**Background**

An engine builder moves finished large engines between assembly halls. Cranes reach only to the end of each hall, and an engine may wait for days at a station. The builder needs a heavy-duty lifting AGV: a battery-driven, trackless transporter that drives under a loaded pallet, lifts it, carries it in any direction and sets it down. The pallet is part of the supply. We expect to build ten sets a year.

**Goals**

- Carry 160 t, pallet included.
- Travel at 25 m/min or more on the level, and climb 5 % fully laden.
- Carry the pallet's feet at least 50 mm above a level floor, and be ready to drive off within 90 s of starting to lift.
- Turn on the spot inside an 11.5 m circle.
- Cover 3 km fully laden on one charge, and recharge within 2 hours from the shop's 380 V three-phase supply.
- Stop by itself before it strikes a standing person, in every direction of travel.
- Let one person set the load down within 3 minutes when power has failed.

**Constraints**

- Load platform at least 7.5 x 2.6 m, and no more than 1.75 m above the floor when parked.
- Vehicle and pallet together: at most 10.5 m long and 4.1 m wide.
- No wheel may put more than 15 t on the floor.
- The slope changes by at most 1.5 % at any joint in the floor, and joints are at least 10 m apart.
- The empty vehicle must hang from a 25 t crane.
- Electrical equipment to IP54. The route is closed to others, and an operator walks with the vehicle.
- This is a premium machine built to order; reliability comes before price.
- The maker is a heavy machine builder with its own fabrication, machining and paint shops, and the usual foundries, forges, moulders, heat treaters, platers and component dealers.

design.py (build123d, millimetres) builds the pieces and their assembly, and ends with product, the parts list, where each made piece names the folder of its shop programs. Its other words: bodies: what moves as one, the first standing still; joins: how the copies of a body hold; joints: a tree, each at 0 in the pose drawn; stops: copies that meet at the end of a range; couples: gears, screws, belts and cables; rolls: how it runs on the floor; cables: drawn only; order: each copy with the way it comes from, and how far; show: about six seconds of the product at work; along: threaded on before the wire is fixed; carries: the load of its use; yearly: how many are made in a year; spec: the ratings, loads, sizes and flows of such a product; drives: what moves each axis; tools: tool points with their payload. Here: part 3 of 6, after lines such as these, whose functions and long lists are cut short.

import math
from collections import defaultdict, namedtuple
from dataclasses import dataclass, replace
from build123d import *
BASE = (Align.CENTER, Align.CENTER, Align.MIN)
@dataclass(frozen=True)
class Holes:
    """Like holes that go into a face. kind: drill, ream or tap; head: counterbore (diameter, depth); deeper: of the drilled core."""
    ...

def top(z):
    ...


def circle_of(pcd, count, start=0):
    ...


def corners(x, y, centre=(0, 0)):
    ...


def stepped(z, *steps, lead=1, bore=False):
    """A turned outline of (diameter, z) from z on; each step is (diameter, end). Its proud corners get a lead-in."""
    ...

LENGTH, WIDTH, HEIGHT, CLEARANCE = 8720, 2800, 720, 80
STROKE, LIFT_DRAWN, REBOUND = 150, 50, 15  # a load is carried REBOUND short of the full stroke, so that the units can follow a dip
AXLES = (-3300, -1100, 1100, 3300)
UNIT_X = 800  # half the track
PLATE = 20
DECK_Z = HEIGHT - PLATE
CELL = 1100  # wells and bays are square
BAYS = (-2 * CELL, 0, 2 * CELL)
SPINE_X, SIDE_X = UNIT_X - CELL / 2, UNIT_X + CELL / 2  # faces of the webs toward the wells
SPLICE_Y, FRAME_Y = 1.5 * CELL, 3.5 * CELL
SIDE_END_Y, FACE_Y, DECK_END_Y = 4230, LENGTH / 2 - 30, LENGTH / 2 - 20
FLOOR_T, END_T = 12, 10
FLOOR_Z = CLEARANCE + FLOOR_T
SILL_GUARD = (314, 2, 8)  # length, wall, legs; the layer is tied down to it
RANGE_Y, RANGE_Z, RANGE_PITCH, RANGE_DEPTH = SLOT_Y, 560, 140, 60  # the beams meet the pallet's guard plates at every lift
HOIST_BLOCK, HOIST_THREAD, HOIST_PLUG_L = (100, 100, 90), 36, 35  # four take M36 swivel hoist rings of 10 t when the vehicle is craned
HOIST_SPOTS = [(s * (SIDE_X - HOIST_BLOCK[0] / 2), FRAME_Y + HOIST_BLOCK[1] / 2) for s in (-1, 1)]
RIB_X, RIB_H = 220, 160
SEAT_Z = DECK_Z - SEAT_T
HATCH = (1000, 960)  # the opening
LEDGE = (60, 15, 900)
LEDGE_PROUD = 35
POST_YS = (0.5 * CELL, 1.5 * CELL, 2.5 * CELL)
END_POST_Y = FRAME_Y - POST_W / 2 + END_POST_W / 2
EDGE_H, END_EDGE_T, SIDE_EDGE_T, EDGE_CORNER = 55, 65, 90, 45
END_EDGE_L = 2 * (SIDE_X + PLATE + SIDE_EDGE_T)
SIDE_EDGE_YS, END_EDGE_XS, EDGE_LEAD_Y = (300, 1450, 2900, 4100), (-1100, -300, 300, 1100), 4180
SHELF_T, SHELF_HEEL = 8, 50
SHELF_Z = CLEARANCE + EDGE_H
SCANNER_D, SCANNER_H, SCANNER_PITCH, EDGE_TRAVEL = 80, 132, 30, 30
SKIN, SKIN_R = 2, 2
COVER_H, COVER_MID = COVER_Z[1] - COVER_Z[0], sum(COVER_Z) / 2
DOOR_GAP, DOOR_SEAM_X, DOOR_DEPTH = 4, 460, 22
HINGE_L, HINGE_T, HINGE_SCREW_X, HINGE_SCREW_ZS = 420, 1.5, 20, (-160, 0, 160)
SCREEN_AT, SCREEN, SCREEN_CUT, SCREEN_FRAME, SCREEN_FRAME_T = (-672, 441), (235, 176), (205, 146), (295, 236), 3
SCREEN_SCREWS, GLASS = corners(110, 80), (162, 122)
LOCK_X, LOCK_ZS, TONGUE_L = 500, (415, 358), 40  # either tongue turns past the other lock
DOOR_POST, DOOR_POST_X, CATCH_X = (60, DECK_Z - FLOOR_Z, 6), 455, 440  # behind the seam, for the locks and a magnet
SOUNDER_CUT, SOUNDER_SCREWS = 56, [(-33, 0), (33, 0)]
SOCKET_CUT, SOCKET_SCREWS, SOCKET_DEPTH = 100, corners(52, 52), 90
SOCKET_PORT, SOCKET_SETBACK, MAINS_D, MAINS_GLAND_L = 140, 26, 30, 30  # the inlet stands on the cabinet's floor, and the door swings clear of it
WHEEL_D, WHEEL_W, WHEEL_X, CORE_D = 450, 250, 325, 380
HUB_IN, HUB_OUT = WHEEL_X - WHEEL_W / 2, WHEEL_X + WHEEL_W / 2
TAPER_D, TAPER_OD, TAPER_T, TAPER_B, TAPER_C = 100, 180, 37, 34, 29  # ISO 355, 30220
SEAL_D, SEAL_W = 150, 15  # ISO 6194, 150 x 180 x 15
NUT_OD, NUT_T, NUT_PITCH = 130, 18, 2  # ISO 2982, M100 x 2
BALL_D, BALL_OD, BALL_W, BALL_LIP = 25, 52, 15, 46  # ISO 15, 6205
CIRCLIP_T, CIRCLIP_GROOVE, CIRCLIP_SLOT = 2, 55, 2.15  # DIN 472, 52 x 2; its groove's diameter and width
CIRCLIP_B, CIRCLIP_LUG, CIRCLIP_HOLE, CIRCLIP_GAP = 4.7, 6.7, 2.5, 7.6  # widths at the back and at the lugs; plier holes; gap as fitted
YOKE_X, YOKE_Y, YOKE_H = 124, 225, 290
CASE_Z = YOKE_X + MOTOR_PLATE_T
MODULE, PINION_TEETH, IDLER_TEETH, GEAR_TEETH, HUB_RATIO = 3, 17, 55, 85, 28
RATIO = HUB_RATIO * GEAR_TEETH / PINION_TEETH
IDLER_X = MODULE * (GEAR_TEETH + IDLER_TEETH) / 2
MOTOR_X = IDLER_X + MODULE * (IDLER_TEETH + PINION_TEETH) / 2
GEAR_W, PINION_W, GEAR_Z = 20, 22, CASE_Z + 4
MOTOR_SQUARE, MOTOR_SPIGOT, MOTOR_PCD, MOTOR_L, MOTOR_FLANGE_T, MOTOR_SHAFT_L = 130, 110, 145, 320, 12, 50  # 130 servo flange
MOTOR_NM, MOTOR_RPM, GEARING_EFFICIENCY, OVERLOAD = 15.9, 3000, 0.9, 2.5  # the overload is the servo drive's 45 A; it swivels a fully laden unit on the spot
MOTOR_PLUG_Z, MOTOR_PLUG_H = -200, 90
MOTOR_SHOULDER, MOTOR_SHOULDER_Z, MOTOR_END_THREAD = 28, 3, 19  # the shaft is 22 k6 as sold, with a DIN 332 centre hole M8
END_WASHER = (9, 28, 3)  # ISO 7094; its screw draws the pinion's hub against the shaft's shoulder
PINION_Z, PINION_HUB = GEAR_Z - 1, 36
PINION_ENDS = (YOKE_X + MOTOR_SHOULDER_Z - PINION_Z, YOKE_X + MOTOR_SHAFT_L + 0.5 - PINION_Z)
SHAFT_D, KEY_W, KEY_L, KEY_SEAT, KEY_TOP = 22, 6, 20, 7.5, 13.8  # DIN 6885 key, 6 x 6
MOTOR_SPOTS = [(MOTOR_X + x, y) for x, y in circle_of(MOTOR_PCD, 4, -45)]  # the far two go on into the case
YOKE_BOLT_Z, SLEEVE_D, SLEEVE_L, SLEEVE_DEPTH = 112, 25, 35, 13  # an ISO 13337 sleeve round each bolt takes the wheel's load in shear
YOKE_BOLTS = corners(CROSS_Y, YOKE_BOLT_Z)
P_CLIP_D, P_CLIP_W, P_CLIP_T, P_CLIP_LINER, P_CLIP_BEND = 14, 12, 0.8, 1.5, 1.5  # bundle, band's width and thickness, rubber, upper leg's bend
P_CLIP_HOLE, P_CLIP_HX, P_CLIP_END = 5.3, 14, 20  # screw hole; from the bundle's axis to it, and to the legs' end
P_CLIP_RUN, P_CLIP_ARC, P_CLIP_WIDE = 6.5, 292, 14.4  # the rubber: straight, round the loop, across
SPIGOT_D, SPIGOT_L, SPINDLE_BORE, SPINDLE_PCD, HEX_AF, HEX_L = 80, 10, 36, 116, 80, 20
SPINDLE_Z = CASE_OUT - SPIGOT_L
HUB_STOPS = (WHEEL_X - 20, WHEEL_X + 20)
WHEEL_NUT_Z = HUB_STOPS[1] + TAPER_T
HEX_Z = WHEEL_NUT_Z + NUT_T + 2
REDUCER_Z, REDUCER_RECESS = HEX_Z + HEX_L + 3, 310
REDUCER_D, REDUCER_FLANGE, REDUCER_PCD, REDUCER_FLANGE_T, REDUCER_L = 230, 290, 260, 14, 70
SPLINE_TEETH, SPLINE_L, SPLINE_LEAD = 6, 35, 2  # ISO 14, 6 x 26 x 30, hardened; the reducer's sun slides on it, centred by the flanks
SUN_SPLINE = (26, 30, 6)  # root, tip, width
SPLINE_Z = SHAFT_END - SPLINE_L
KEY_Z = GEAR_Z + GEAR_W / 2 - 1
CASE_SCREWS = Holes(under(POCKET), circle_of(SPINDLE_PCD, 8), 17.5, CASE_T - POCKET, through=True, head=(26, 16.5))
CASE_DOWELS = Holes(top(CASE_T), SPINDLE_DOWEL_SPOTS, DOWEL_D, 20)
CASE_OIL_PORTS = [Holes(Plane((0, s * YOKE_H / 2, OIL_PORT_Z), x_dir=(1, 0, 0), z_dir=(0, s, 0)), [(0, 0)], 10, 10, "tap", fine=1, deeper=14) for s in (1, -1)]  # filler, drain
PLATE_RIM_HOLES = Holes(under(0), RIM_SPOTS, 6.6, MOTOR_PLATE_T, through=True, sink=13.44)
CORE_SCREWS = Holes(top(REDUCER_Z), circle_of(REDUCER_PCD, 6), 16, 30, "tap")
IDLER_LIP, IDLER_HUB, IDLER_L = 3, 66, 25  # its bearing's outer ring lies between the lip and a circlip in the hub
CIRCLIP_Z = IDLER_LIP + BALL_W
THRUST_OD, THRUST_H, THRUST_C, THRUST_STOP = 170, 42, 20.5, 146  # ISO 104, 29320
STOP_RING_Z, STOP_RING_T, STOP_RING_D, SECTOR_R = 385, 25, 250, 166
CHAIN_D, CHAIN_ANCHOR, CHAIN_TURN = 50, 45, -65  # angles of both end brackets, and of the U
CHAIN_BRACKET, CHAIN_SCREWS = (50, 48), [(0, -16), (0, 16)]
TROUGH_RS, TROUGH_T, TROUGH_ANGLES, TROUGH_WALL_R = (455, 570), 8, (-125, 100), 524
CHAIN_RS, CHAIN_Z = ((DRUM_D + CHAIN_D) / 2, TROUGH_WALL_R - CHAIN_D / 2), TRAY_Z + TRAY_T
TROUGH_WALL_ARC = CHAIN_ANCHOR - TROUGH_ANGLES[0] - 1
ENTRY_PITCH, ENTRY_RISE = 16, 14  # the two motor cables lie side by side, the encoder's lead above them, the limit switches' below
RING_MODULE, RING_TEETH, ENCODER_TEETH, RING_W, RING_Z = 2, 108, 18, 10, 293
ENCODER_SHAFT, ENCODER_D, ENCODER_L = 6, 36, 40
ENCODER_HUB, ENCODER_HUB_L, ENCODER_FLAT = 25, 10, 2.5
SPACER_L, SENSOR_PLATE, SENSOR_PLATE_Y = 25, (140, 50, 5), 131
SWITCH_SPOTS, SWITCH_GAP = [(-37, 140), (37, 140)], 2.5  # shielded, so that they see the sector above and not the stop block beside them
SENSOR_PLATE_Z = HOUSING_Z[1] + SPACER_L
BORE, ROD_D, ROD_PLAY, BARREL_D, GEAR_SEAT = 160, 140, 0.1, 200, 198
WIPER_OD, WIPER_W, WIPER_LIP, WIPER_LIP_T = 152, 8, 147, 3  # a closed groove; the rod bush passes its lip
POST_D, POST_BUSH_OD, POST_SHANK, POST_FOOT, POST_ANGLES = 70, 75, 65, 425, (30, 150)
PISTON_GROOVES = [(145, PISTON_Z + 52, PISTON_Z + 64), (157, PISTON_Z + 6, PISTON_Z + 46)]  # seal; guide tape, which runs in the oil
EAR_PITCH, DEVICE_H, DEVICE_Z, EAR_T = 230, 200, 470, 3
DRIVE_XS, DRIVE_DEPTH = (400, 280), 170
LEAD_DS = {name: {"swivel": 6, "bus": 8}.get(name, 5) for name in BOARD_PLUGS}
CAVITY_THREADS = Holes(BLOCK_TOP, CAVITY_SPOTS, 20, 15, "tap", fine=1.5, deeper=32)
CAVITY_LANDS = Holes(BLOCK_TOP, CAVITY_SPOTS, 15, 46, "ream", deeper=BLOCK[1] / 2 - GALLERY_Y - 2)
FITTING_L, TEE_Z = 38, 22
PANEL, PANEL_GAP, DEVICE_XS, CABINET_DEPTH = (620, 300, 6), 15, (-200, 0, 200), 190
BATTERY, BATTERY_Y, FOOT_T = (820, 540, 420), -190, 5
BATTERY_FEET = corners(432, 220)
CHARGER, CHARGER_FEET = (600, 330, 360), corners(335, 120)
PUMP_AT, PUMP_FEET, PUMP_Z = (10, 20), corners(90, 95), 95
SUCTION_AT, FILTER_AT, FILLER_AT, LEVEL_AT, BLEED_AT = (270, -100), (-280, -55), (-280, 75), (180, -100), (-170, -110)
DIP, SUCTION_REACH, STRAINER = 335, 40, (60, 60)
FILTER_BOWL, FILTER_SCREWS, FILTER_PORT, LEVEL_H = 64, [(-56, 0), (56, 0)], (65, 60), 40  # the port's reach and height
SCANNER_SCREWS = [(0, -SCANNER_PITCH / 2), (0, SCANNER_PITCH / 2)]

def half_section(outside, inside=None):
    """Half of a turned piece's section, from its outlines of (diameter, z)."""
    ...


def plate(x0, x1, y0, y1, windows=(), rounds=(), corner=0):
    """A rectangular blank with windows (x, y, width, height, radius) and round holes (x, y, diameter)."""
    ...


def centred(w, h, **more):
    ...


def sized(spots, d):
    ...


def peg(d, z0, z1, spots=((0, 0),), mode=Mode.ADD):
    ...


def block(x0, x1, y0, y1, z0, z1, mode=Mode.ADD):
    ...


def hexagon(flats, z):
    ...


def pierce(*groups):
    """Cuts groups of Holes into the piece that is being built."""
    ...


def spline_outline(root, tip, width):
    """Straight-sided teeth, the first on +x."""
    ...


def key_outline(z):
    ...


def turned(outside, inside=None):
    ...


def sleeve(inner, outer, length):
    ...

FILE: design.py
def make_circlip():
    outer = CIRCLIP_GROOVE / 2  # it presses on the groove's floor
    reach, across = outer - CIRCLIP_LUG + CIRCLIP_HOLE, CIRCLIP_GAP / 2 + CIRCLIP_HOLE  # a plier hole from the middle of the ring, and of the gap
    turn = math.asin(across / reach)
    with BuildPart() as ring:
        with BuildSketch() as flat:
            Circle(outer + CIRCLIP_B)
            with Locations((0, -0.2 * CIRCLIP_B)):
                Circle(outer - 0.8 * CIRCLIP_B, mode=Mode.SUBTRACT)  # off centre: the ring thins towards its lugs
            with Locations(Rot(0, 0, math.degrees(turn))):
                with Locations((-CIRCLIP_GAP / 4, -outer)):
                    Rectangle(2 * CIRCLIP_HOLE + CIRCLIP_GAP / 2, 2 * CIRCLIP_LUG)
            mirror(about=Plane.YZ)
            Circle(outer, mode=Mode.INTERSECT)
            Rectangle(CIRCLIP_GAP, 2 * outer, align=(Align.CENTER, Align.MAX), mode=Mode.SUBTRACT)
            fillet(flat.vertices(), 0.2 * CIRCLIP_B)
            with Locations(*[(side * across, -reach * math.cos(turn)) for side in (-1, 1)]):
                Circle(CIRCLIP_HOLE / 2, mode=Mode.SUBTRACT)
        extrude(amount=CIRCLIP_T)
    return ring.part


def make_hoist_plug():
    with BuildPart() as plug:
        revolve(half_section(stepped(-HOIST_PLUG_L, (HOIST_THREAD, 0), lead=2)), Axis.Z)
        extrude(hexagon(14, 0), -12, mode=Mode.SUBTRACT)
    return plug.part


def make_sill_guard():
    length, wall, legs = SILL_GUARD
    with BuildPart() as guard:
        block(-length / 2, length / 2, -PLATE / 2 - wall, PLATE / 2 + wall, -legs, wall)
        block(-length / 2, length / 2, -PLATE / 2, PLATE / 2, -legs, 0, Mode.SUBTRACT)
    return guard.part


def make_chain_bracket():
    """Its two halves close on the chain's last link and on each cable, and are drawn as one."""
    with BuildPart() as bracket:
        Box(*CHAIN_BRACKET, CHAIN_D, align=BASE)
        fillet(bracket.edges().filter_by(Axis.X).group_by(Axis.Z)[-1], 15)
        extrude(Plane.YZ * Pos(0, CHAIN_D / 2) * bundle(), CHAIN_BRACKET[0], both=True, mode=Mode.SUBTRACT)
        peg(6, 0, 14, CHAIN_SCREWS, Mode.SUBTRACT)
    return bracket.part


def make_p_clip_band():
    r, b = P_CLIP_D / 2 + P_CLIP_LINER + P_CLIP_T / 2, P_CLIP_BEND + P_CLIP_T / 2  # to the middle of the band: the loop, the upper leg's bend
    zl, zu = r + P_CLIP_T / 2, 1.5 * P_CLIP_T + 0.2
    fall = math.asin((zl - zu - b) / (r + b))
    xb = (r + b) * math.cos(fall)
    deg = math.degrees(fall)
    with BuildPart() as band:
        with BuildLine(Plane.XZ) as path:
            Line((P_CLIP_END, P_CLIP_T / 2), (0, P_CLIP_T / 2))
            CenterArc((0, zl), r, -90, -270 - deg)
            CenterArc((xb, zu + b), b, 180 - deg, 90 + deg)
            Line((xb, zu), (P_CLIP_END, zu))
        with BuildSketch(Plane(origin=(P_CLIP_END, 0, P_CLIP_T / 2), x_dir=(0, 1, 0), z_dir=(-1, 0, 0))):
            Rectangle(P_CLIP_W, P_CLIP_T)
        sweep(path=path.line)
        with Locations((P_CLIP_HX, 0)):
            Cylinder(P_CLIP_HOLE / 2, 10, mode=Mode.SUBTRACT)
        fillet(band.edges().filter_by(Axis.Z).group_by(Axis.X)[-1], 0.4 * P_CLIP_W)  # the legs' rounded ends
    return band.part


def make_p_clip_liner():
    r = P_CLIP_D / 2 + P_CLIP_LINER  # the band's inside
    zl = r + P_CLIP_T
    with BuildPart() as liner:
        with BuildSketch(Plane.YZ) as channel:  # a channel that grips the band's edges
            with Locations((0, (P_CLIP_T + P_CLIP_LINER - 0.8) / 2)):
                Rectangle(P_CLIP_WIDE, P_CLIP_T + P_CLIP_LINER + 0.8)
            with Locations((0, P_CLIP_T / 2)):
                Rectangle(P_CLIP_W + 0.1, P_CLIP_T + 0.1, mode=Mode.SUBTRACT)
            with Locations((0, -0.5)):
                Rectangle(P_CLIP_W - 4, 1.2, mode=Mode.SUBTRACT)
        extrude(amount=P_CLIP_RUN)
        revolve(channel.sketch, axis=Axis((0, 0, zl), (0, 1, 0)), revolution_arc=P_CLIP_ARC)
        split(bisect_by=Plane.XY)  # the screw presses the lips flat on the face below
    return liner.part


PARALLEL_KEY_B = 6  # width
PARALLEL_KEY_H = 6  # height
PARALLEL_KEY_L = 20  # length over the round ends
PARALLEL_KEY_CHAMFER = 0.3  # chamfer of the long edges


def make_parallel_key_key():
    with BuildPart() as key:
        with BuildSketch():
            SlotOverall(PARALLEL_KEY_L, PARALLEL_KEY_B)
        extrude(amount=PARALLEL_KEY_H)
        chamfer(key.faces().sort_by(Axis.Z)[0].edges() + key.faces().sort_by(Axis.Z)[-1].edges(), PARALLEL_KEY_CHAMFER)
    return key.part


def make_taper_bearing_cup():
    return turned([(TAPER_OD - 5, 0), (TAPER_OD, 2.5), (TAPER_OD, TAPER_C)], [(148.8, 0), (165.4, TAPER_C)])


def make_taper_bearing_cone():
    """The inner ring inside the envelope of its rollers."""
    face = TAPER_T - TAPER_B
    return turned([(120, face), (120, 6), (152.1, 6), (165.3, TAPER_C), (138, TAPER_T - 4), (138, TAPER_T)], [(TAPER_D, face), (TAPER_D, TAPER_T - 3), (TAPER_D + 6, TAPER_T)])


def make_thrust_housing_washer():
    """Its spherical raceway is drawn as a cone."""
    return turned([(THRUST_OD - 3, 0), (THRUST_OD, 1.5), (THRUST_OD, THRUST_C)], [(128, 0), (128, 5), (162, THRUST_C)])


def make_thrust_shaft_washer():
    """The shaft washer inside the envelope of its rollers."""
    outside = [(128, 5.05), (162, THRUST_C + 0.05), (162, 28), (151, 34), (151, THRUST_H)]
    return turned(outside, [(112, 5.05), (TAPER_D, 16), (TAPER_D, THRUST_H - 1.5), (TAPER_D + 3, THRUST_H)])


def make_ball_bearing_inner():
    return turned([(33.6, 0), (33.6, 5), (38.4, 6.5), (38.4, 8.5), (33.6, 10), (33.6, BALL_W)], [(BALL_D, 0), (BALL_D, BALL_W)])


def make_ball_bearing_outer():
    return turned([(BALL_OD, 0), (BALL_OD, BALL_W)], [(34, 0), (34, 4.9), (38.5, 6.4), (38.5, 8.6), (34, 10.1), (34, BALL_W)])


def make_lip_seal():
    return turned([(TAPER_OD, 0), (TAPER_OD, SEAL_W)], [(SEAL_D + 3, 0), (SEAL_D, 9), (SEAL_D + 8, 12), (SEAL_D + 9, 3), (TAPER_OD - 6, 3), (TAPER_OD - 5, SEAL_W)])


def make_sealing_cap():
    """A steel cup in a rubber skin of 1 mm, drawn as one."""
    return turned([(TAPER_OD + 0.3, 0), (TAPER_OD + 0.3, 12)], [(0, 0), (0, 3), (TAPER_OD - 6, 3), (TAPER_OD - 6, 12)])


def make_lock_nut():
    with BuildPart() as nut:
        revolve(half_section([(NUT_OD - 10, 0), (NUT_OD, 3), (NUT_OD, NUT_T)], [(TAPER_D, 0), (TAPER_D, NUT_T)]), Axis.Z)
        with PolarLocations(NUT_OD / 2, 4):
            Box(8, 10, NUT_T, align=BASE, mode=Mode.SUBTRACT)
    return nut.part


def make_tyre():
    bore = CORE_D - 0.1  # the steel band of a press-on tyre is 0.5 tight
    return turned([(WHEEL_D - 20, HUB_IN), (WHEEL_D, HUB_IN + 10), (WHEEL_D, HUB_OUT - 10), (WHEEL_D - 20, HUB_OUT)], [(bore, HUB_IN), (bore, HUB_OUT)])


def make_reducer_ring():
    with BuildPart() as ring:
        outside = stepped(-8, (TAPER_OD - 0.1, 0), (REDUCER_FLANGE, REDUCER_FLANGE_T), (REDUCER_D, REDUCER_L))
        revolve(half_section(outside, [(168, -8), (168, REDUCER_L - 10), (0, REDUCER_L - 10), (0, REDUCER_L)]), Axis.Z)
        peg(17.5, 0, REDUCER_FLANGE_T, CORE_SCREWS.spots, Mode.SUBTRACT)
        for x, y in circle_of(140, 2):  # the sockets of its two oil plugs
            extrude(Pos(x, y) * hexagon(8, REDUCER_L), -6, mode=Mode.SUBTRACT)
    return ring.part


def make_reducer_carrier():
    back = HEX_Z + 1 - REDUCER_Z
    with BuildPart() as carrier:
        peg(120, back, 0)
        peg(160, 0, 8)
        peg(58, 8, REDUCER_L - 19, circle_of(106, 3))  # planets
        peg(160, REDUCER_L - 19, REDUCER_L - 10.2)
        peg(48, back, REDUCER_L, mode=Mode.SUBTRACT)
        extrude(hexagon(HEX_AF + 0.1, back), HEX_L - 1, mode=Mode.SUBTRACT)
        revolve(half_section([(96, back), (HEX_AF - 4, back + 4)]), Axis.Z, mode=Mode.SUBTRACT)  # lead-in
    return carrier.part


def make_reducer_sun():
    mouth = SPLINE_Z - REDUCER_Z
    with BuildPart() as sun:
        peg(47, mouth, REDUCER_L - 10.2)
        extrude(top(mouth) * spline_outline(*SUN_SPLINE), SPLINE_L + 0.2, mode=Mode.SUBTRACT)
    return sun.part


def make_wheel_motor():
    """Flange face on z = 0; behind the stator come the brake and the encoder."""
    with BuildPart() as motor:
        extrude(centred(MOTOR_SQUARE, MOTOR_SQUARE, rounds=sized(circle_of(MOTOR_PCD, 4, 45), 9), corner=10), -MOTOR_FLANGE_T)
        peg(MOTOR_SPIGOT - 0.04, 0, 2)
        with BuildSketch(top(-MOTOR_FLANGE_T)):
            Rectangle(MOTOR_SQUARE - 4, MOTOR_SQUARE - 4)
            with Locations(*corners(MOTOR_SQUARE / 2, MOTOR_SQUARE / 2)):
                RectangleRounded(54, 54, 12, mode=Mode.SUBTRACT)
        extrude(amount=-215)
        peg(118, 40 - MOTOR_L, -220)
        peg(92, -MOTOR_L, 40 - MOTOR_L)
        block(-18, 18, 40, MOTOR_PLUG_H, MOTOR_PLUG_Z - 18, MOTOR_PLUG_Z + 18)
        peg(SHAFT_D + 0.1, -250, 2, mode=Mode.SUBTRACT)
        peg(71, -211, -39, mode=Mode.SUBTRACT)
        peg(MOTOR_SHOULDER + 0.1, -39, 2, mode=Mode.SUBTRACT)
    return motor.part


def make_wheel_motor_rotor():
    with BuildPart() as rotor:
        peg(SHAFT_D, -249.9, MOTOR_SHAFT_L)
        peg(8, MOTOR_SHAFT_L - MOTOR_END_THREAD, MOTOR_SHAFT_L, mode=Mode.SUBTRACT)
        peg(MOTOR_SHOULDER, -40, MOTOR_SHOULDER_Z)
        peg(70, -210, -40)
        extrude(key_outline(GEAR_Z + GEAR_W / 2 - YOKE_X), KEY_W)
    return rotor.part


def make_piston_seal():
    """Drawn free: its lips press on the bore and the groove."""
    d, z0, z1 = PISTON_GROOVES[0]
    return turned([(BORE + 1.2, z0 + 0.5), (BORE + 1.2, z0 + 4), (BORE - 1, z1)], [(d - 1, z0 + 0.5), (d - 1, z0 + 4), (d + 1, z1)])


def make_guide_band():
    d, z0, z1 = PISTON_GROOVES[1]
    return sleeve(d, BORE - 0.1, z1 - z0 - 0.2)


def make_wiper():
    """Drawn free. Its foot fills the groove, and its edge stands up through the gland's lip."""
    tip = WIPER_W + WIPER_LIP_T
    outside = [(WIPER_OD + 0.6, 0), (WIPER_OD + 0.6, WIPER_W), (WIPER_LIP - 1, WIPER_W), (ROD_D + 2, tip)]
    return turned(outside, [(ROD_D + 2, 0), (ROD_D - 1, WIPER_W - 2), (ROD_D - 1, tip)])


def make_stroke_sensor():
    with BuildPart() as sensor:
        extrude(hexagon(24, 0), 20)
        peg(18, -16, 0)
        peg(10, POST_FOOT - SEAT_Z, -16)
    return sensor.part


BURST_PORT = (26, 45, 16)


def make_burst_valve():
    with BuildPart() as valve:
        extrude(centred(74, 56, corner=4), 32)
        peg(22, -15, 0)
        with Locations(Pos(BURST_PORT[0], 0, BURST_PORT[2]) * Rot(-90, 0, 0)):
            Cylinder(10, BURST_PORT[1], align=BASE)
        peg(12, -15, BURST_PORT[2], mode=Mode.SUBTRACT)
    return valve.part


def make_swivel_encoder():
    with BuildPart() as encoder:
        peg(ENCODER_D, 0, ENCODER_L)
        peg(12, -5, 0)
        peg(ENCODER_SHAFT + 0.1, -5, 15, mode=Mode.SUBTRACT)
    return encoder.part


def make_encoder_shaft():
    tip = RING_Z - SENSOR_PLATE_Z - SENSOR_PLATE[2]
    with BuildPart() as shaft:
        revolve(half_section(stepped(tip, (ENCODER_SHAFT - 0.03, 14.9), lead=0.3)), Axis.Z)
        block(-ENCODER_SHAFT, ENCODER_SHAFT, ENCODER_FLAT, ENCODER_SHAFT, tip, tip + RING_W + ENCODER_HUB_L, Mode.SUBTRACT)
    return shaft.part


def make_limit_switch():
    with BuildPart() as switch:
        peg(12, -9, STOP_RING_Z - SWITCH_GAP - SENSOR_PLATE_Z - SENSOR_PLATE[2])
        extrude(hexagon(17, 0), 4)
    return switch.part


def plugged(thread, deep, flats, *body, bore=0):
    """A part that screws into a port: thread below z = 0, a hexagon, then steps of (diameter, end)."""
    with BuildPart() as part:
        peg(thread, -deep, 0)
        extrude(hexagon(flats, 0), 8)
        if body:
            revolve(half_section(stepped(8, *body)), Axis.Z)
        if bore:
            peg(bore, -deep, body[-1][1], mode=Mode.SUBTRACT)
    return part.part


def make_hose_fitting():
    return plugged(16, 12, 22, (19, FITTING_L), bore=9)


def make_large_fitting():
    return plugged(22, 14, 27, (24, FITTING_L), bore=12)


def make_port_plug():
    return plugged(22, 14, 27)


def make_pressure_sensor():
    return plugged(14, 11, 22, (22, 50), (12, 62))


def make_link_tee():
    with BuildPart() as tee:
        add(make_large_fitting())
        with Locations(Pos(0, 0, TEE_Z) * Rot(-90, 0, 0)):
            peg(16, 8, FITTING_L)
            peg(6, 0, FITTING_L, mode=Mode.SUBTRACT)
    return tee.part


def make_return_filter():
    reach, z = FILTER_PORT
    with BuildPart() as unit:
        revolve(half_section(stepped(40 - DIP, (28, -130), (FILTER_BOWL, 0), (84, 85), (30, 97))), Axis.Z)  # drop tube, bowl, head and cap
        extrude(centred(136, 30, rounds=sized(FILTER_SCREWS, 9), corner=12), 8)
        with Locations(Pos(0, 0, z) * Rot(90, 0, 0)):
            Cylinder(15, reach, align=BASE)
        peg(25, 40 - DIP, -130, mode=Mode.SUBTRACT)
    return unit.part


def make_filler_breather():
    with BuildPart() as cap:
        add(plugged(33, 14, 41, (36, 20), (70, 60)))
        peg(24, -14, 20, mode=Mode.SUBTRACT)
        peg(5, -120, 20)  # dipstick
    return cap.part


def make_level_switch():
    with BuildPart() as switch:
        add(plugged(33, 14, 41, (30, LEVEL_H)))
        peg(8, -235, -14)
        peg(28, -225, -195)  # float
    return switch.part


def make_suction_strainer():
    d, h = STRAINER
    return turned([(d, -12), (d, h - 12)], [(0, -12), (0, -10), (d - 4, -10), (d - 4, h - 24), (23.9, h - 24), (23.9, h - 12)])


def make_suction_elbow():
    with BuildPart() as elbow:
        add(plugged(27, 14, 36, (34, PUMP_Z + 17)))
        peg(24, -DIP, -14)
        with Locations(Pos(0, 0, PUMP_Z) * Rot(-90, 0, 0)):
            Cylinder(15, SUCTION_REACH, align=BASE)
            Cylinder(10, SUCTION_REACH, align=BASE, mode=Mode.SUBTRACT)
        peg(20, -DIP, PUMP_Z + 11, mode=Mode.SUBTRACT)
    return elbow.part


def make_breather():
    return plugged(8, 8, 12, (10, 13))


def cartridge(*body):
    """Its nose fills the cavity's land, and seals there by an O-ring with back-up rings."""
    with BuildPart() as valve:
        revolve(half_section(stepped(1 - CAVITY_LANDS.depth, (CAVITY_LANDS.d - 0.05, -14), lead=0.5)[:-1] + [(CAVITY_LANDS.d - 0.05, -14)]), Axis.Z)
        add(plugged(CAVITY_THREADS.d, 14, 24, *body))
    return valve.part


def make_solenoid_valve():
    with BuildPart() as valve:
        add(cartridge((36, 55), (16, 63)))  # coil, hand override
        block(-12, 12, -34, 0, 20, 46)  # plug of the coil
    return valve.part


def make_relief_valve():
    return cartridge((20, 40), (12, 52))


def make_hand_valve():
    return cartridge((18, 30), (8, 45), (36, 65))


def make_accumulator():
    with BuildPart() as vessel:
        add(plugged(22, 14, 32, (36, 30)))
        with Locations((0, 0, 24)):
            shell = Cylinder(74, 175, align=BASE, mode=Mode.PRIVATE)
        add(shell.solid().fillet(54, shell.edges().filter_by(GeomType.CIRCLE)))
        peg(28, 195, 215)
    return vessel.part


def device(width, depth, fins=False):
    """A cabinet device with an ear above and below; terminals underneath and in front."""
    with BuildPart() as unit:
        extrude(centred(min(width, 60), EAR_PITCH + 20, rounds=[(0, s * EAR_PITCH / 2, 5.5) for s in (-1, 1)], corner=6), EAR_T)
        extrude(centred(width, DEVICE_H, corner=4), depth)
        block(-width / 4, width / 4, DEVICE_H / 2 - 22, DEVICE_H / 2 - 8, depth - 2, depth, Mode.SUBTRACT)  # display
        for k in range(5 * fins):
            block(width / 2 - 14, width / 2, -DEVICE_H / 2, DEVICE_H / 2, 12 + 14 * k, 20 + 14 * k, Mode.SUBTRACT)
    return unit.part


def make_servo_drive():
    return device(90, DRIVE_DEPTH, fins=True)


def make_cabinet_device(width, fins=False):
    return device(width, CABINET_DEPTH, fins)


def footed(size, feet):
    with BuildPart() as box:
        extrude(centred(2 * feet[2][0] + 36, size[1] - 40, rounds=sized(feet, 11), corner=8), FOOT_T)
        extrude(centred(*size[:2], corner=12), size[2])
        extrude(top(size[2] - 25) * centred(size[0] + 8, size[1] + 8, corner=16), 25)  # lid
    return box.part


def make_battery():
    return footed(BATTERY, BATTERY_FEET)


def make_charger():
    with BuildPart() as charger:
        add(footed(CHARGER, CHARGER_FEET))
        with BuildSketch(Plane.YZ.offset(-CHARGER[0] / 2)):  # its two fans face the vent cover
            with Locations((-75, 200), (75, 200)):
                Circle(68)
        extrude(amount=15, mode=Mode.SUBTRACT)
        extrude(centred(520, 220, corner=10), 20, mode=Mode.SUBTRACT)  # the outlet, over the floor's slots
    return charger.part


PUMP_PORTS = (SUCTION_AT[0] - PUMP_AT[0], 45)  # along the axis, half the pump's width


def make_motor_pump():
    x, half = PUMP_PORTS
    with BuildPart() as unit:
        extrude(centred(220, 220, rounds=sized(PUMP_FEET, 9), corner=8), 8)
        with BuildSketch(Plane.YZ.offset(-170)):
            with Locations((0, PUMP_Z)):
                Rectangle(160, 2 * PUMP_Z - 8)
            chamfer(vertices(), 25)
        extrude(amount=320)
        with Locations(Pos(150, 0, PUMP_Z) * Rot(0, 90, 0)):
            Cylinder(65, 60, align=BASE)  # bell housing
        block(x - 50, x + 50, -half, half, PUMP_Z - 50, PUMP_Z + 50)
        block(-120, -50, -35, 35, PUMP_Z, 2 * PUMP_Z + 30)  # terminal box
    return unit.part


def make_rangefinder():
    with BuildPart() as finder:
        extrude(centred(40, RANGE_PITCH + 20, rounds=[(0, s * RANGE_PITCH / 2, 5.5) for s in (-1, 1)], corner=5), EAR_T)
        extrude(top(-35) * centred(110, 70, corner=6), 35 + RANGE_DEPTH)
        peg(34, -35, -32, [(-24, 0), (24, 0)], Mode.SUBTRACT)  # lenses
    return finder.part


def make_scanner():
    with BuildPart() as scanner:
        revolve(half_section([(SCANNER_D, 0), (SCANNER_D, 62), (SCANNER_D - 26, 68), (SCANNER_D - 10, SCANNER_H - 22), (SCANNER_D - 4, SCANNER_H - 20), (SCANNER_D - 4, SCANNER_H - 4), (SCANNER_D - 12, SCANNER_H)]), Axis.Z)
        peg(5, 0, 10, SCANNER_SCREWS, Mode.SUBTRACT)
    return scanner.part


def contact_edge(x0, x1, depth, screws, corner=0):
    """Rubber profile on its aluminium rail; the back lies on z = 0."""
    with BuildPart() as edge:
        block(x0, x1, -EDGE_H / 2, EDGE_H / 2, 0, depth)
        if corner:
            fillet(edge.edges().filter_by(Axis.Y).group_by(Axis.Z)[-1], corner)
        fillet(edge.edges().filter_by(Axis.X).group_by(Axis.Z)[-1], 10)
        peg(6, 0, 12, [(x, 0) for x in screws], Mode.SUBTRACT)
    return edge.part


def make_side_contact_edge():
    return contact_edge(1, FACE_Y - 1, SIDE_EDGE_T, SIDE_EDGE_YS)


def make_end_contact_edge():
    return contact_edge(-END_EDGE_L / 2, END_EDGE_L / 2, END_EDGE_T, END_EDGE_XS, EDGE_CORNER)


def hinge_half(first):
    """x runs from the door's edge over the frame, y out of the panel."""
    step, pin = HINGE_L / 7, (2, 4.5)
    with BuildPart() as half:
        for k in range(first, 7, 2):
            z0, z1 = k * step - HINGE_L / 2 + 0.3, (k + 1) * step - HINGE_L / 2 - 0.3
            peg(8, z0, z1, [pin])
            block(0, HINGE_T, 0, 3, z0, z1) if first else block(2, 7, 0, HINGE_T, z0, z1)
        if first:
            block(0, HINGE_T, 2 - DOOR_DEPTH, 0, -HINGE_L / 2, HINGE_L / 2)
            peg(3.1, -HINGE_L / 2, HINGE_L / 2, [pin], Mode.SUBTRACT)
        else:
            block(7, 30, 0, HINGE_T, -HINGE_L / 2, HINGE_L / 2)
            peg(3, -HINGE_L / 2, HINGE_L / 2, [pin])
            pierce(Holes(Plane.XZ, [(HINGE_SCREW_X, z) for z in HINGE_SCREW_ZS], 5.5, HINGE_T))
    return half.part


FITTING_DEPTH = 45


def panel_part(thread, *head):
    """Its collar seats on z = 0, and its threaded barrel with the terminals lies behind."""
    return turned([(thread, -FITTING_DEPTH), (thread, 0), *head])


def make_stop_button():
    return panel_part(22, (66, 0), (66, 3), (30, 6), (30, 10), (18, 10), (18, 18))


def make_stop_button_head():
    with BuildPart() as head:
        peg(56, 16, 32)
        fillet(head.edges().sort_by(Axis.Z)[-1], 13)
        peg(18, 16, 18, mode=Mode.SUBTRACT)
    return head.part


def make_signal_lamp():
    return panel_part(22, (54, 0), (54, 10), (50, 18), (38, 25), (18, 29))


def make_key_switch():
    with BuildPart() as switch:
        add(panel_part(22, (36, 0), (36, 6), (30, 8)))
        block(-1.5, 1.5, -4, 4, 8, 13)
        with Locations(Pos(0, 0, 22) * Rot(0, 90, 0)):
            Cylinder(12, 5)  # the key's bow
    return switch.part


def make_push_button():
    return panel_part(16, (22, 0), (22, 2), (19, 3), (14, 3), (14, 5))


def make_aerial():
    return panel_part(16, (70, 0), (70, 8), (60, 12))


def make_door_lock():
    with BuildPart() as lock:
        add(turned([(19, -28), (19, 0), (28, 0), (28, 4), (23, 7)]))
        block(-1.5, 1.5, -7, 7, 3, 7, Mode.SUBTRACT)
    return lock.part


def make_lock_key():
    with BuildPart() as key:
        block(-1.5, 1.5, -7, 7, 3, 12)
        with Locations(Pos(0, 0, 20) * Rot(0, 90, 0)):
            Cylinder(12, 3)  # bow
    return key.part


def make_lock_tongue():
    with BuildPart() as tongue:
        extrude(top(-32) * plate(-10, TONGUE_L, -9, 9, corner=4), 4)
    return tongue.part


def make_door_magnet():
    return turned([(6, -DOOR_POST[2]), (6, 0), (16, 0), (16, DOOR_DEPTH - SKIN)])


def make_panel_nut(thread):
    with BuildPart() as nut:
        extrude(hexagon(thread + 5, 0), -4)
        peg(thread, -4, 0, mode=Mode.SUBTRACT)
    return nut.part


def make_touch_screen():
    with BuildPart() as screen:
        extrude(centred(*SCREEN, corner=6), 8)
        extrude(centred(SCREEN_CUT[0] - 2, SCREEN_CUT[1] - 2, corner=4), -FITTING_DEPTH)
        extrude(top(8) * centred(GLASS[0] + 3, GLASS[1] + 3), -3, mode=Mode.SUBTRACT)
        peg(4, 0, 6.5, SCREEN_SCREWS, Mode.SUBTRACT)
    return screen.part


def make_screen_glass():
    with BuildPart() as glass:
        extrude(top(5) * centred(*GLASS), 1.5)
    return glass.part


def make_sounder():
    with BuildPart() as sounder:
        extrude(centred(82, 90, corner=5), 11)
        peg(SOUNDER_CUT - 2, -FITTING_DEPTH, 0)
        peg(4, 0, 9.5, SOUNDER_SCREWS, Mode.SUBTRACT)
        for y in range(-32, 33, 8):
            block(-26, 26, y - 2, y + 2, 8, 11, Mode.SUBTRACT)
    return sounder.part


def make_charging_socket():
    with BuildPart() as socket:
        extrude(centred(130, 130, corner=8), 11)
        peg(SOCKET_CUT - 2, -SOCKET_DEPTH, 26)
        peg(86, -50, 26, mode=Mode.SUBTRACT)
        peg(10, -50, 5, circle_of(44, 5))
        peg(4, 0, 9.5, SOCKET_SCREWS, Mode.SUBTRACT)
        peg(50, -SOCKET_DEPTH, 12 - SOCKET_DEPTH, mode=Mode.SUBTRACT)
    return socket.part


def make_mains_gland():
    return plugged(50, 10, 55, (52, MAINS_GLAND_L), bore=MAINS_D)


HEXAGON_STANDOFF_MALE_M = 3  # both threads, major diameter
HEXAGON_STANDOFF_MALE_PITCH = 0.5  # thread pitch
HEXAGON_STANDOFF_MALE_L = 12  # length of the hexagon, the height that it gives
HEXAGON_STANDOFF_MALE_STUD = 6  # stud length
HEXAGON_STANDOFF_MALE_AF = 5.5  # width across flats
HEXAGON_STANDOFF_MALE_DEPTH = 6  # female thread depth


def make_hexagon_standoff_male_standoff():
    up, down = (Align.CENTER, Align.CENTER, Align.MIN), (Align.CENTER, Align.CENTER, Align.MAX)
    with BuildPart() as standoff:
        Cylinder(0.59 * HEXAGON_STANDOFF_MALE_AF, HEXAGON_STANDOFF_MALE_L, align=up)
        chamfer(standoff.edges().filter_by(GeomType.CIRCLE), 0.08 * HEXAGON_STANDOFF_MALE_AF)  # turned ends, which cut the hexagon's corners
        with BuildSketch():
            RegularPolygon(HEXAGON_STANDOFF_MALE_AF / 2, 6, major_radius=False, rotation=30)
        extrude(amount=HEXAGON_STANDOFF_MALE_L, mode=Mode.INTERSECT)
        with Locations((0, 0, HEXAGON_STANDOFF_MALE_L)):
            Cylinder(HEXAGON_STANDOFF_MALE_M / 2, HEXAGON_STANDOFF_MALE_DEPTH, align=down, mode=Mode.SUBTRACT)  # female thread, at its major diameter
        Cylinder(HEXAGON_STANDOFF_MALE_M / 2 - 0.65 * HEXAGON_STANDOFF_MALE_PITCH, 1.5 * HEXAGON_STANDOFF_MALE_PITCH, align=down)  # undercut
        with Locations((0, 0, -1.5 * HEXAGON_STANDOFF_MALE_PITCH)):
            Cylinder(HEXAGON_STANDOFF_MALE_M / 2, HEXAGON_STANDOFF_MALE_STUD - 1.5 * HEXAGON_STANDOFF_MALE_PITCH, align=down)  # stud
        chamfer(standoff.edges().group_by(Axis.Z)[0], 0.6 * HEXAGON_STANDOFF_MALE_PITCH)
    return standoff.part


def make_grommet(hole, wall, bore):
    return turned([(hole + 3, -wall - 2), (hole + 3, -wall), (hole, -wall), (hole, 0), (hole + 6, 0), (hole + 6, 2)], [(bore, -wall - 2), (bore, 2)])


def bundle():
    """The section of the four cables that go to a wheel unit."""
    with BuildSketch() as section:
        with Locations(*circle_of(ENTRY_PITCH, 2)):
            Circle(P_CLIP_D / 2)
        with Locations((0, ENTRY_RISE), (0, -ENTRY_RISE)):
            Circle(LEAD_DS["swivel"] / 2)
    return section.sketch


def make_cable_entry(hole, wall):
    """A grommet that grips each of its cables."""
    with BuildPart() as entry:
        add(make_grommet(hole, wall, 0))
        extrude(bundle(), wall + 2, both=True, mode=Mode.SUBTRACT)
    return entry.part


# ---------------------------------------------------------------- where each copy stands, and the order in which it goes on

PLACES, ORDER, JOINS = defaultdict(list), [], []
# The body rises on all eight cylinders, each with an eighth of the load; a tree has one root, so it stands on unit 1 and the others hang from it
BODIES = defaultdict(list, {"barrel 1": []})
JOINTS, STOPS, COUPLES, DRIVES, ROLLING, CABLES, WHEEL_SIDES = [], [], [], [], [], [], {}
RAISED = Pos(0, 0, LIFT_DRAWN)
HERE, FLIP, UP, DOWN = Location(), Rot(180, 0, 0), (0, 0, 1), (0, 0, -1)
BY_HATCH = [(0, 0, HEIGHT)]


def point(frame, x=0, y=0, z=0):
    return [round(v, 3) for v in (frame * Pos(x, y, z)).position]


def direction(frame, way):
    return [round(v, 4) for v in (frame * Pos(*way)).position - frame.position]


def facing(origin, normal, x_dir):
    return Plane(origin, x_dir=x_dir, z_dir=normal).location

def upright(x, y, heading, t, z=0):
    """A plate of thickness t on edge, its middle plane through (x, y), its own x along the heading."""
    return Pos(x, y, z) * Rot(0, 0, heading) * Rot(90, 0, 0) * Pos(0, 0, -t / 2)


def at_holes(frame, holes, proud=0):
    return [frame * holes.face.location * Pos(x, y, proud - (holes.head[1] if holes.head else 0)) for x, y in holes.spots]


def join(kind, copy, *others):
    JOINS.extend([copy, other, kind] for other in others)


class Group:
    """Copies that are built up together, in one frame; without a name, the vehicle itself."""

    def __init__(self, name, frame, body):
        self.name, self.frame, self.body, self.steps = name, frame, body, [] if name else ORDER

    def place(self, piece, where=HERE, body=None):
        PLACES[piece].append(self.frame * where)
        BODIES[body or self.body].append(copy := f"{piece}-{len(PLACES[piece])}")
        return copy

    def step(self, copies, way=UP, travel=100, then=()):
        """then: further straight moves on the way out of a bay or cabinet."""
        moves = [direction(self.frame, move) for move in ([travel * v for v in way], *then)]
        route = {"path": moves} if then else {"from": direction(self.frame, way), "travel": travel}
        self.steps.append({"put": list(copies), **(route if self.steps else {})})
        return copies

    def put(self, piece, where=HERE, way=UP, travel=100, body=None, then=()):
        return self.step([self.place(piece, where, body)], way, travel, then)[0]

    def unit(self, parts, where, way, travel):
        """The parts (piece, body) of a bought unit, which go in together."""
        return self.step([self.place(piece, where, body) for piece, body in parts], way, travel)

    def insert(self, piece, places, travel=60, body=None, then=()):
        """Screws and the like, which come in along their own z."""
        return self.step([self.place(piece, where, body) for where in places], direction(places[0], UP), travel, then)

    def take(self, group, way, travel, then=()):
        ORDER.append({"group": group.name, "steps": group.steps})
        self.step(["@" + group.name], way, travel, then)


def weld_frame():
    """Fillet and butt welds by MAG. Gives the vehicle's group and the decks that later parts are fixed to."""
    frame, sides = Group(None, RAISED, "chassis"), (-1, 1)
    floors = {e: frame.put("Spine floor", Rot(0, 0, 90 - 90 * e) * Pos(0, 0, CLEARANCE), (0, e, 0)) for e in (1, -1)}
    join("weld", *floors.values())

    def long_web(kind, x, s):
        middle = frame.put(f"Mid {kind} web", upright(s * x, 0, 90, PLATE), (s, 0, 0))
        ends = {e: frame.put(f"End {kind} web", upright(s * x, 0, 90 * e, PLATE), (s, 0, 0)) for e in sides}
        join("weld", middle, *ends.values())
        return lambda y: middle if abs(y) < SPLICE_Y else ends[math.copysign(1, y)]

    spine = {s: long_web("spine", SPINE_X - PLATE / 2, s) for s in sides}
    for s in sides:
        for e in sides:
            join("weld", floors[e], spine[s](0), spine[s](e * FRAME_Y))
    walls = [(axle, axle + e * (CELL - PLATE) / 2) for axle in AXLES for e in sides]
    for _, y in walls:
        join("weld", frame.put("Diaphragm", upright(0, y, 0, PLATE), UP, 650), *[spine[s](y) for s in sides])
    across = []
    for s in sides:
        for y in BAYS:
            across.append((frame.put("Bay floor", Pos(s * UNIT_X, y, CLEARANCE) * Rot(0, 0, 90 + 90 * s), (s, 0, 0)), s, y))
    bulkheads = defaultdict(list)
    for axle, y in walls:
        outward = math.copysign(1, y - axle)
        kind = "Station bulkhead" if outward == bay_side(axle) else "Bulkhead"
        for s in sides:
            across.append((copy := frame.put(kind, upright(s * UNIT_X, y, 90 + 90 * outward, PLATE), UP, 650), s, y))
            bulkheads[axle, s].append(copy)
    side = {s: long_web("side", SIDE_X + PLATE / 2, s) for s in sides}
    for copy, s, y in across:
        join("weld", copy, spine[s](y), side[s](y))
    seats = {}
    for (axle, s), pair in bulkheads.items():
        trough = Group(f"chain trough {axle} {s}", RAISED * unit_frame(s, axle) * Pos(0, 0, CHAIN_Z), "chassis")
        shelf = trough.put("Chain trough", Pos(0, 0, -TROUGH_T))
        join("weld", shelf, trough.put("Trough wall", Rot(0, 0, CHAIN_ANCHOR - TROUGH_WALL_ARC)), *pair)
        frame.take(trough, UP, 300)
        ribs = [frame.put("Seat rib", upright(s * UNIT_X + r * (RIB_X + PLATE / 2), axle, 90, PLATE), UP, 200) for r in sides]
        seats[axle, s] = frame.put("Unit seat", unit_frame(s, axle) * Pos(0, 0, SEAT_Z))
        for rib in ribs:
            join("weld", rib, *pair, seats[axle, s])
        pair += ribs
    end_frames = {}
    for e in sides:
        turn = Rot(0, 0, 90 - 90 * e)
        floor = frame.put("Cabinet floor", turn * Pos(0, 0, CLEARANCE), (0, e, 0), 500)
        end_frames[e] = frame.put("End frame", upright(0, e * (FACE_Y - END_T / 2), 90 + 90 * e, END_T), (0, e, 0))
        join("weld", floor, floors[e], end_frames[e], *[side[s](e * FRAME_Y) for s in sides])
        for s, spot in zip((-e, e), HOIST_SPOTS):
            hoist = frame.put("Hoist block", turn * Pos(*spot, DECK_Z - HOIST_BLOCK[2]), UP, 120)
            join("weld", hoist, side[s](e * FRAME_Y), bulkheads[e * AXLES[-1], s][e > 0])
        for s in sides:
            post = Pos(s * DOOR_POST_X, e * (FACE_Y - DOOR_DEPTH - DOOR_POST[2]), (FLOOR_Z + DECK_Z) / 2) * facing((0, 0, 0), (0, e, 0), (s, 0, 0))
            join("weld", frame.put("Door post", post, UP, 650), floor)
            where = Pos(0, 0, SHELF_Z) if s == e else Pos(0, 0, SHELF_Z + SHELF_T) * Rot(0, 180, 0)
            join("weld", frame.put("Corner shelf", turn * where, (0, e, 0), 200), end_frames[e], side[s](e * FRAME_Y))
    for s in sides:
        for e in sides:
            for y in POST_YS:
                join("weld", frame.put("Side post", facing((s * (SIDE_X + PLATE), e * y, COVER_MID), (s, 0, 0), (0, 1, 0)), (s, 0, 0)), side[s](e * y))
            join("weld", frame.put("End post", facing((s * (SIDE_X + PLATE), e * END_POST_Y, COVER_MID), (s, 0, 0), (0, e, 0)), (s, 0, 0)), side[s](e * FRAME_Y))
    decks = {}
    for y in AXLES:
        decks[y] = frame.put("Axle deck", Pos(0, y, DECK_Z))
        join("weld", decks[y], *[copy for s in sides for copy in (*bulkheads[y, s], seats[y, s], spine[s](y), side[s](y))])
    for y in BAYS:
        deck = Group(f"bay deck {y}", RAISED * Pos(0, y, DECK_Z), "chassis")
        decks[y] = deck.put("Bay deck")
        for x in (-UNIT_X, UNIT_X):
            for turn in (0, 180):
                join("weld", deck.put("Hatch ledge", Pos(x, 0, -LEDGE[1]) * Rot(0, 0, turn) * Pos(HATCH[0] / 2 + LEDGE[0] / 2 - LEDGE_PROUD, 0), DOWN), decks[y])
        frame.take(deck, UP, 100)
        join("weld", decks[y], decks[y - CELL], decks[y + CELL], *[web[s](y) for web in (spine, side) for s in sides])
    for e in sides:
        decks[e] = frame.put("End deck", Rot(0, 0, 90 - 90 * e) * Pos(0, 0, DECK_Z))
        join("weld", decks[e], decks[e * AXLES[-1]], end_frames[e], *[side[s](e * FRAME_Y) for s in sides])
    return frame, decks


def bay_side(axle):
    """Which way along y a unit's station lies."""
    return math.copysign(1, math.copysign(BAYS[2], axle) - axle)


def unit_frame(side, axle):
    """On the floor under the swivel axis, with +y toward the station."""
    return Pos(side * UNIT_X, axle, 0) * Rot(0, 0, 90 - 90 * bay_side(axle))


def anchor_chain(group, floor, r, t):
    """An end bracket of the energy chain, screwed from below through a floor of thickness t."""
    where = floor * Rot(0, 0, CHAIN_ANCHOR - 90) * Pos(0, r)
    way_out = [] if group.name else [direction(where, (0, -120, 0)), (0, 0, -HEIGHT)]
    group.put("Chain bracket", where, UP, 60 if group.name else 10, then=way_out)
    group.insert("Screw M6x16", [where * Pos(x, y, -t) * FLIP for x, y in CHAIN_SCREWS], 420)


def hinge(name, on, moves, frame, axis=UP, **more):
    JOINTS.append({"name": name, "type": "hinge", "on": on, "moves": moves, "at": point(frame), "axis": direction(frame, axis), **more})


def build_gearcase(n, frame, yoke):
    """The spindle, the drive shaft and the spur train of wheel n, shut by the motor plate. Spindle and plate lie on flange sealant; the gears dip in 0.25 l of oil."""
    spindle = Group(f"spindle {n}", frame, yoke)
    shaft = Group(f"drive shaft {n}", frame, f"input {n}")
    body, drive = spindle.put("Spindle"), shaft.put("Drive shaft")
    outer, inner = shaft.unit([("Ball bearing outer ring", yoke), ("Ball bearing inner ring", None)], Pos(0, 0, SPINDLE_Z), DOWN, 70)
    spindle.take(shaft, DOWN, 280)
    join("press", outer, body)
    join("press", inner, drive)

    case = Group(f"gearcase {n}", frame, yoke)
    inside = Pos(0, 0, CASE_Z)
    housing = case.put("Gearcase", inside)
    for dowel in case.insert("Spring pin", at_holes(inside, CASE_DOWELS, -CASE_DOWELS.depth), 30):
        join("press", dowel, housing, body)
    case.take(spindle, UP, 70)
    case.insert("Screw M16x40", at_holes(inside, CASE_SCREWS), 90)
    for port in CASE_OIL_PORTS:
        case.insert("Oil plug", at_holes(inside, port), 20)
    join("press", case.put("Key", facing((KEY_SEAT, 0, KEY_Z), (1, 0, 0), UP), (1, 0, 0), 10, f"input {n}"), drive)
    gear = case.put("Input gear", Pos(0, 0, GEAR_Z), DOWN, 40, f"input {n}")
    join("press", gear, drive)

    idler = Group(f"idler {n}", frame * Pos(IDLER_X, 0, GEAR_Z), f"idler {n}")
    wheel = idler.put("Idler gear")
    outer, inner = idler.unit([("Ball bearing outer ring", None), ("Ball bearing inner ring", yoke)], Pos(0, 0, IDLER_LIP), UP, 30)
    join("snap", idler.put("Circlip", Pos(0, 0, CIRCLIP_Z), UP, 20), wheel)
    case.take(idler, DOWN, 40)
    pin = case.put("Idler pin", Pos(IDLER_X, 0, GEAR_Z + IDLER_LIP), DOWN, 60)
    join("press", outer, wheel)
    join("press", pin, inner, housing)
    sleeves = case.step([case.place("Shear sleeve", Pos(x, y, CASE_Z + SLEEVE_DEPTH - SLEEVE_L)) for x, y in YOKE_BOLTS], DOWN, 30)
    cover = case.put("Motor plate", Pos(0, 0, YOKE_X), DOWN, 40)
    case.insert("Countersunk screw M6", at_holes(Pos(0, 0, YOKE_X), PLATE_RIM_HOLES), 30)
    for sleeve_ in sleeves:
        join("press", sleeve_, housing, cover)
    return case, gear, wheel, cover, sleeves


def fit_wheel(unit, n, side, yoke, gear, idler):
    """The motor, the wheel and the hub reducer, on a gearcase that is in place. Motor and reducer lie on flange sealant; the wheel's bearings run in the reducer's oil."""
    frame, outward, inward = unit.frame * side, direction(side, UP), direction(side, DOWN)
    flange = Pos(MOTOR_X, 0, YOKE_X)
    motor = Group(f"motor {n}", frame, yoke)
    stator, rotor = motor.unit([("Wheel motor", None), ("Wheel motor rotor", f"rotor {n}")], flange, UP, 0)
    pinion = motor.put("Motor pinion", Pos(MOTOR_X, 0, PINION_Z), UP, 60, f"rotor {n}")
    hub_end = Pos(MOTOR_X, 0, PINION_Z + PINION_ENDS[1])
    motor.insert("End washer", [hub_end], 20, f"rotor {n}")
    motor.insert("Screw M8x16", [hub_end * Pos(0, 0, END_WASHER[2])], 30, f"rotor {n}")
    unit.take(motor, inward, 70)
    for size, spots in (("Screw M8x35", MOTOR_SPOTS[:2]), ("Screw M8x20", MOTOR_SPOTS[2:])):
        unit.insert(size, [side * Pos(x, y, YOKE_X - MOTOR_FLANGE_T) * FLIP for x, y in spots], 50, yoke)

    rings = [("Taper bearing cup", f"wheel {n}"), ("Taper bearing cone", yoke)]
    wheel = Group(f"wheel {n}", frame, f"wheel {n}")
    core, tyre = wheel.put("Wheel core"), wheel.put("Tyre", travel=WHEEL_W + 20)
    cup, _ = wheel.unit(rings, Pos(0, 0, HUB_STOPS[0]) * FLIP, DOWN, 130)
    seal = wheel.put("Lip seal", Pos(0, 0, HUB_IN + 2), DOWN, 30)
    unit.take(wheel, outward, 260)
    outer_cup, _ = unit.unit(rings, side * Pos(0, 0, HUB_STOPS[1]), outward, 130)
    unit.put("Lock nut", side * Pos(0, 0, WHEEL_NUT_Z), outward, 100, yoke)
    join("press", core, tyre, cup, outer_cup, seal)
    parts = [("Reducer ring", f"wheel {n}"), ("Reducer carrier", yoke), ("Reducer sun", f"input {n}")]
    ring, _, sun = unit.unit(parts, side * Pos(0, 0, REDUCER_Z), outward, 70)
    unit.insert("Screw M16x40", at_holes(side, CORE_SCREWS, REDUCER_FLANGE_T), 70, f"wheel {n}")

    WHEEL_SIDES[n] = direction(frame, UP)[0]
    axis = UP if WHEEL_SIDES[n] > 0 else DOWN  # all turn about the vehicle's +x
    for name, x, z in (("wheel", 0, WHEEL_X), ("input", 0, SPINDLE_Z), ("idler", IDLER_X, GEAR_Z), ("rotor", MOTOR_X, YOKE_X)):
        hinge(f"{name} {n}", yoke, f"{name} {n}", frame * Pos(x, 0, z), axis)
    COUPLES.extend([
        {"follows": f"input {n}", "drive": f"wheel {n}", "ratio": -HUB_RATIO, "between": [sun, ring], "unit": True},
        {"follows": f"idler {n}", "drive": f"input {n}", "ratio": -GEAR_TEETH / IDLER_TEETH, "between": [idler, gear]},
        {"follows": f"rotor {n}", "drive": f"idler {n}", "ratio": -IDLER_TEETH / PINION_TEETH, "between": [pinion, idler]},
    ])
    torque = round(MOTOR_NM * RATIO * GEARING_EFFICIENCY, -1)
    DRIVES.append({"joint": f"wheel {n}", "by": [stator, rotor], "rated": torque, "peak": OVERLOAD * torque, "speed": round(6 * MOTOR_RPM / RATIO), "brake": True})
    ROLLING.append([f"wheel {n}", tyre])
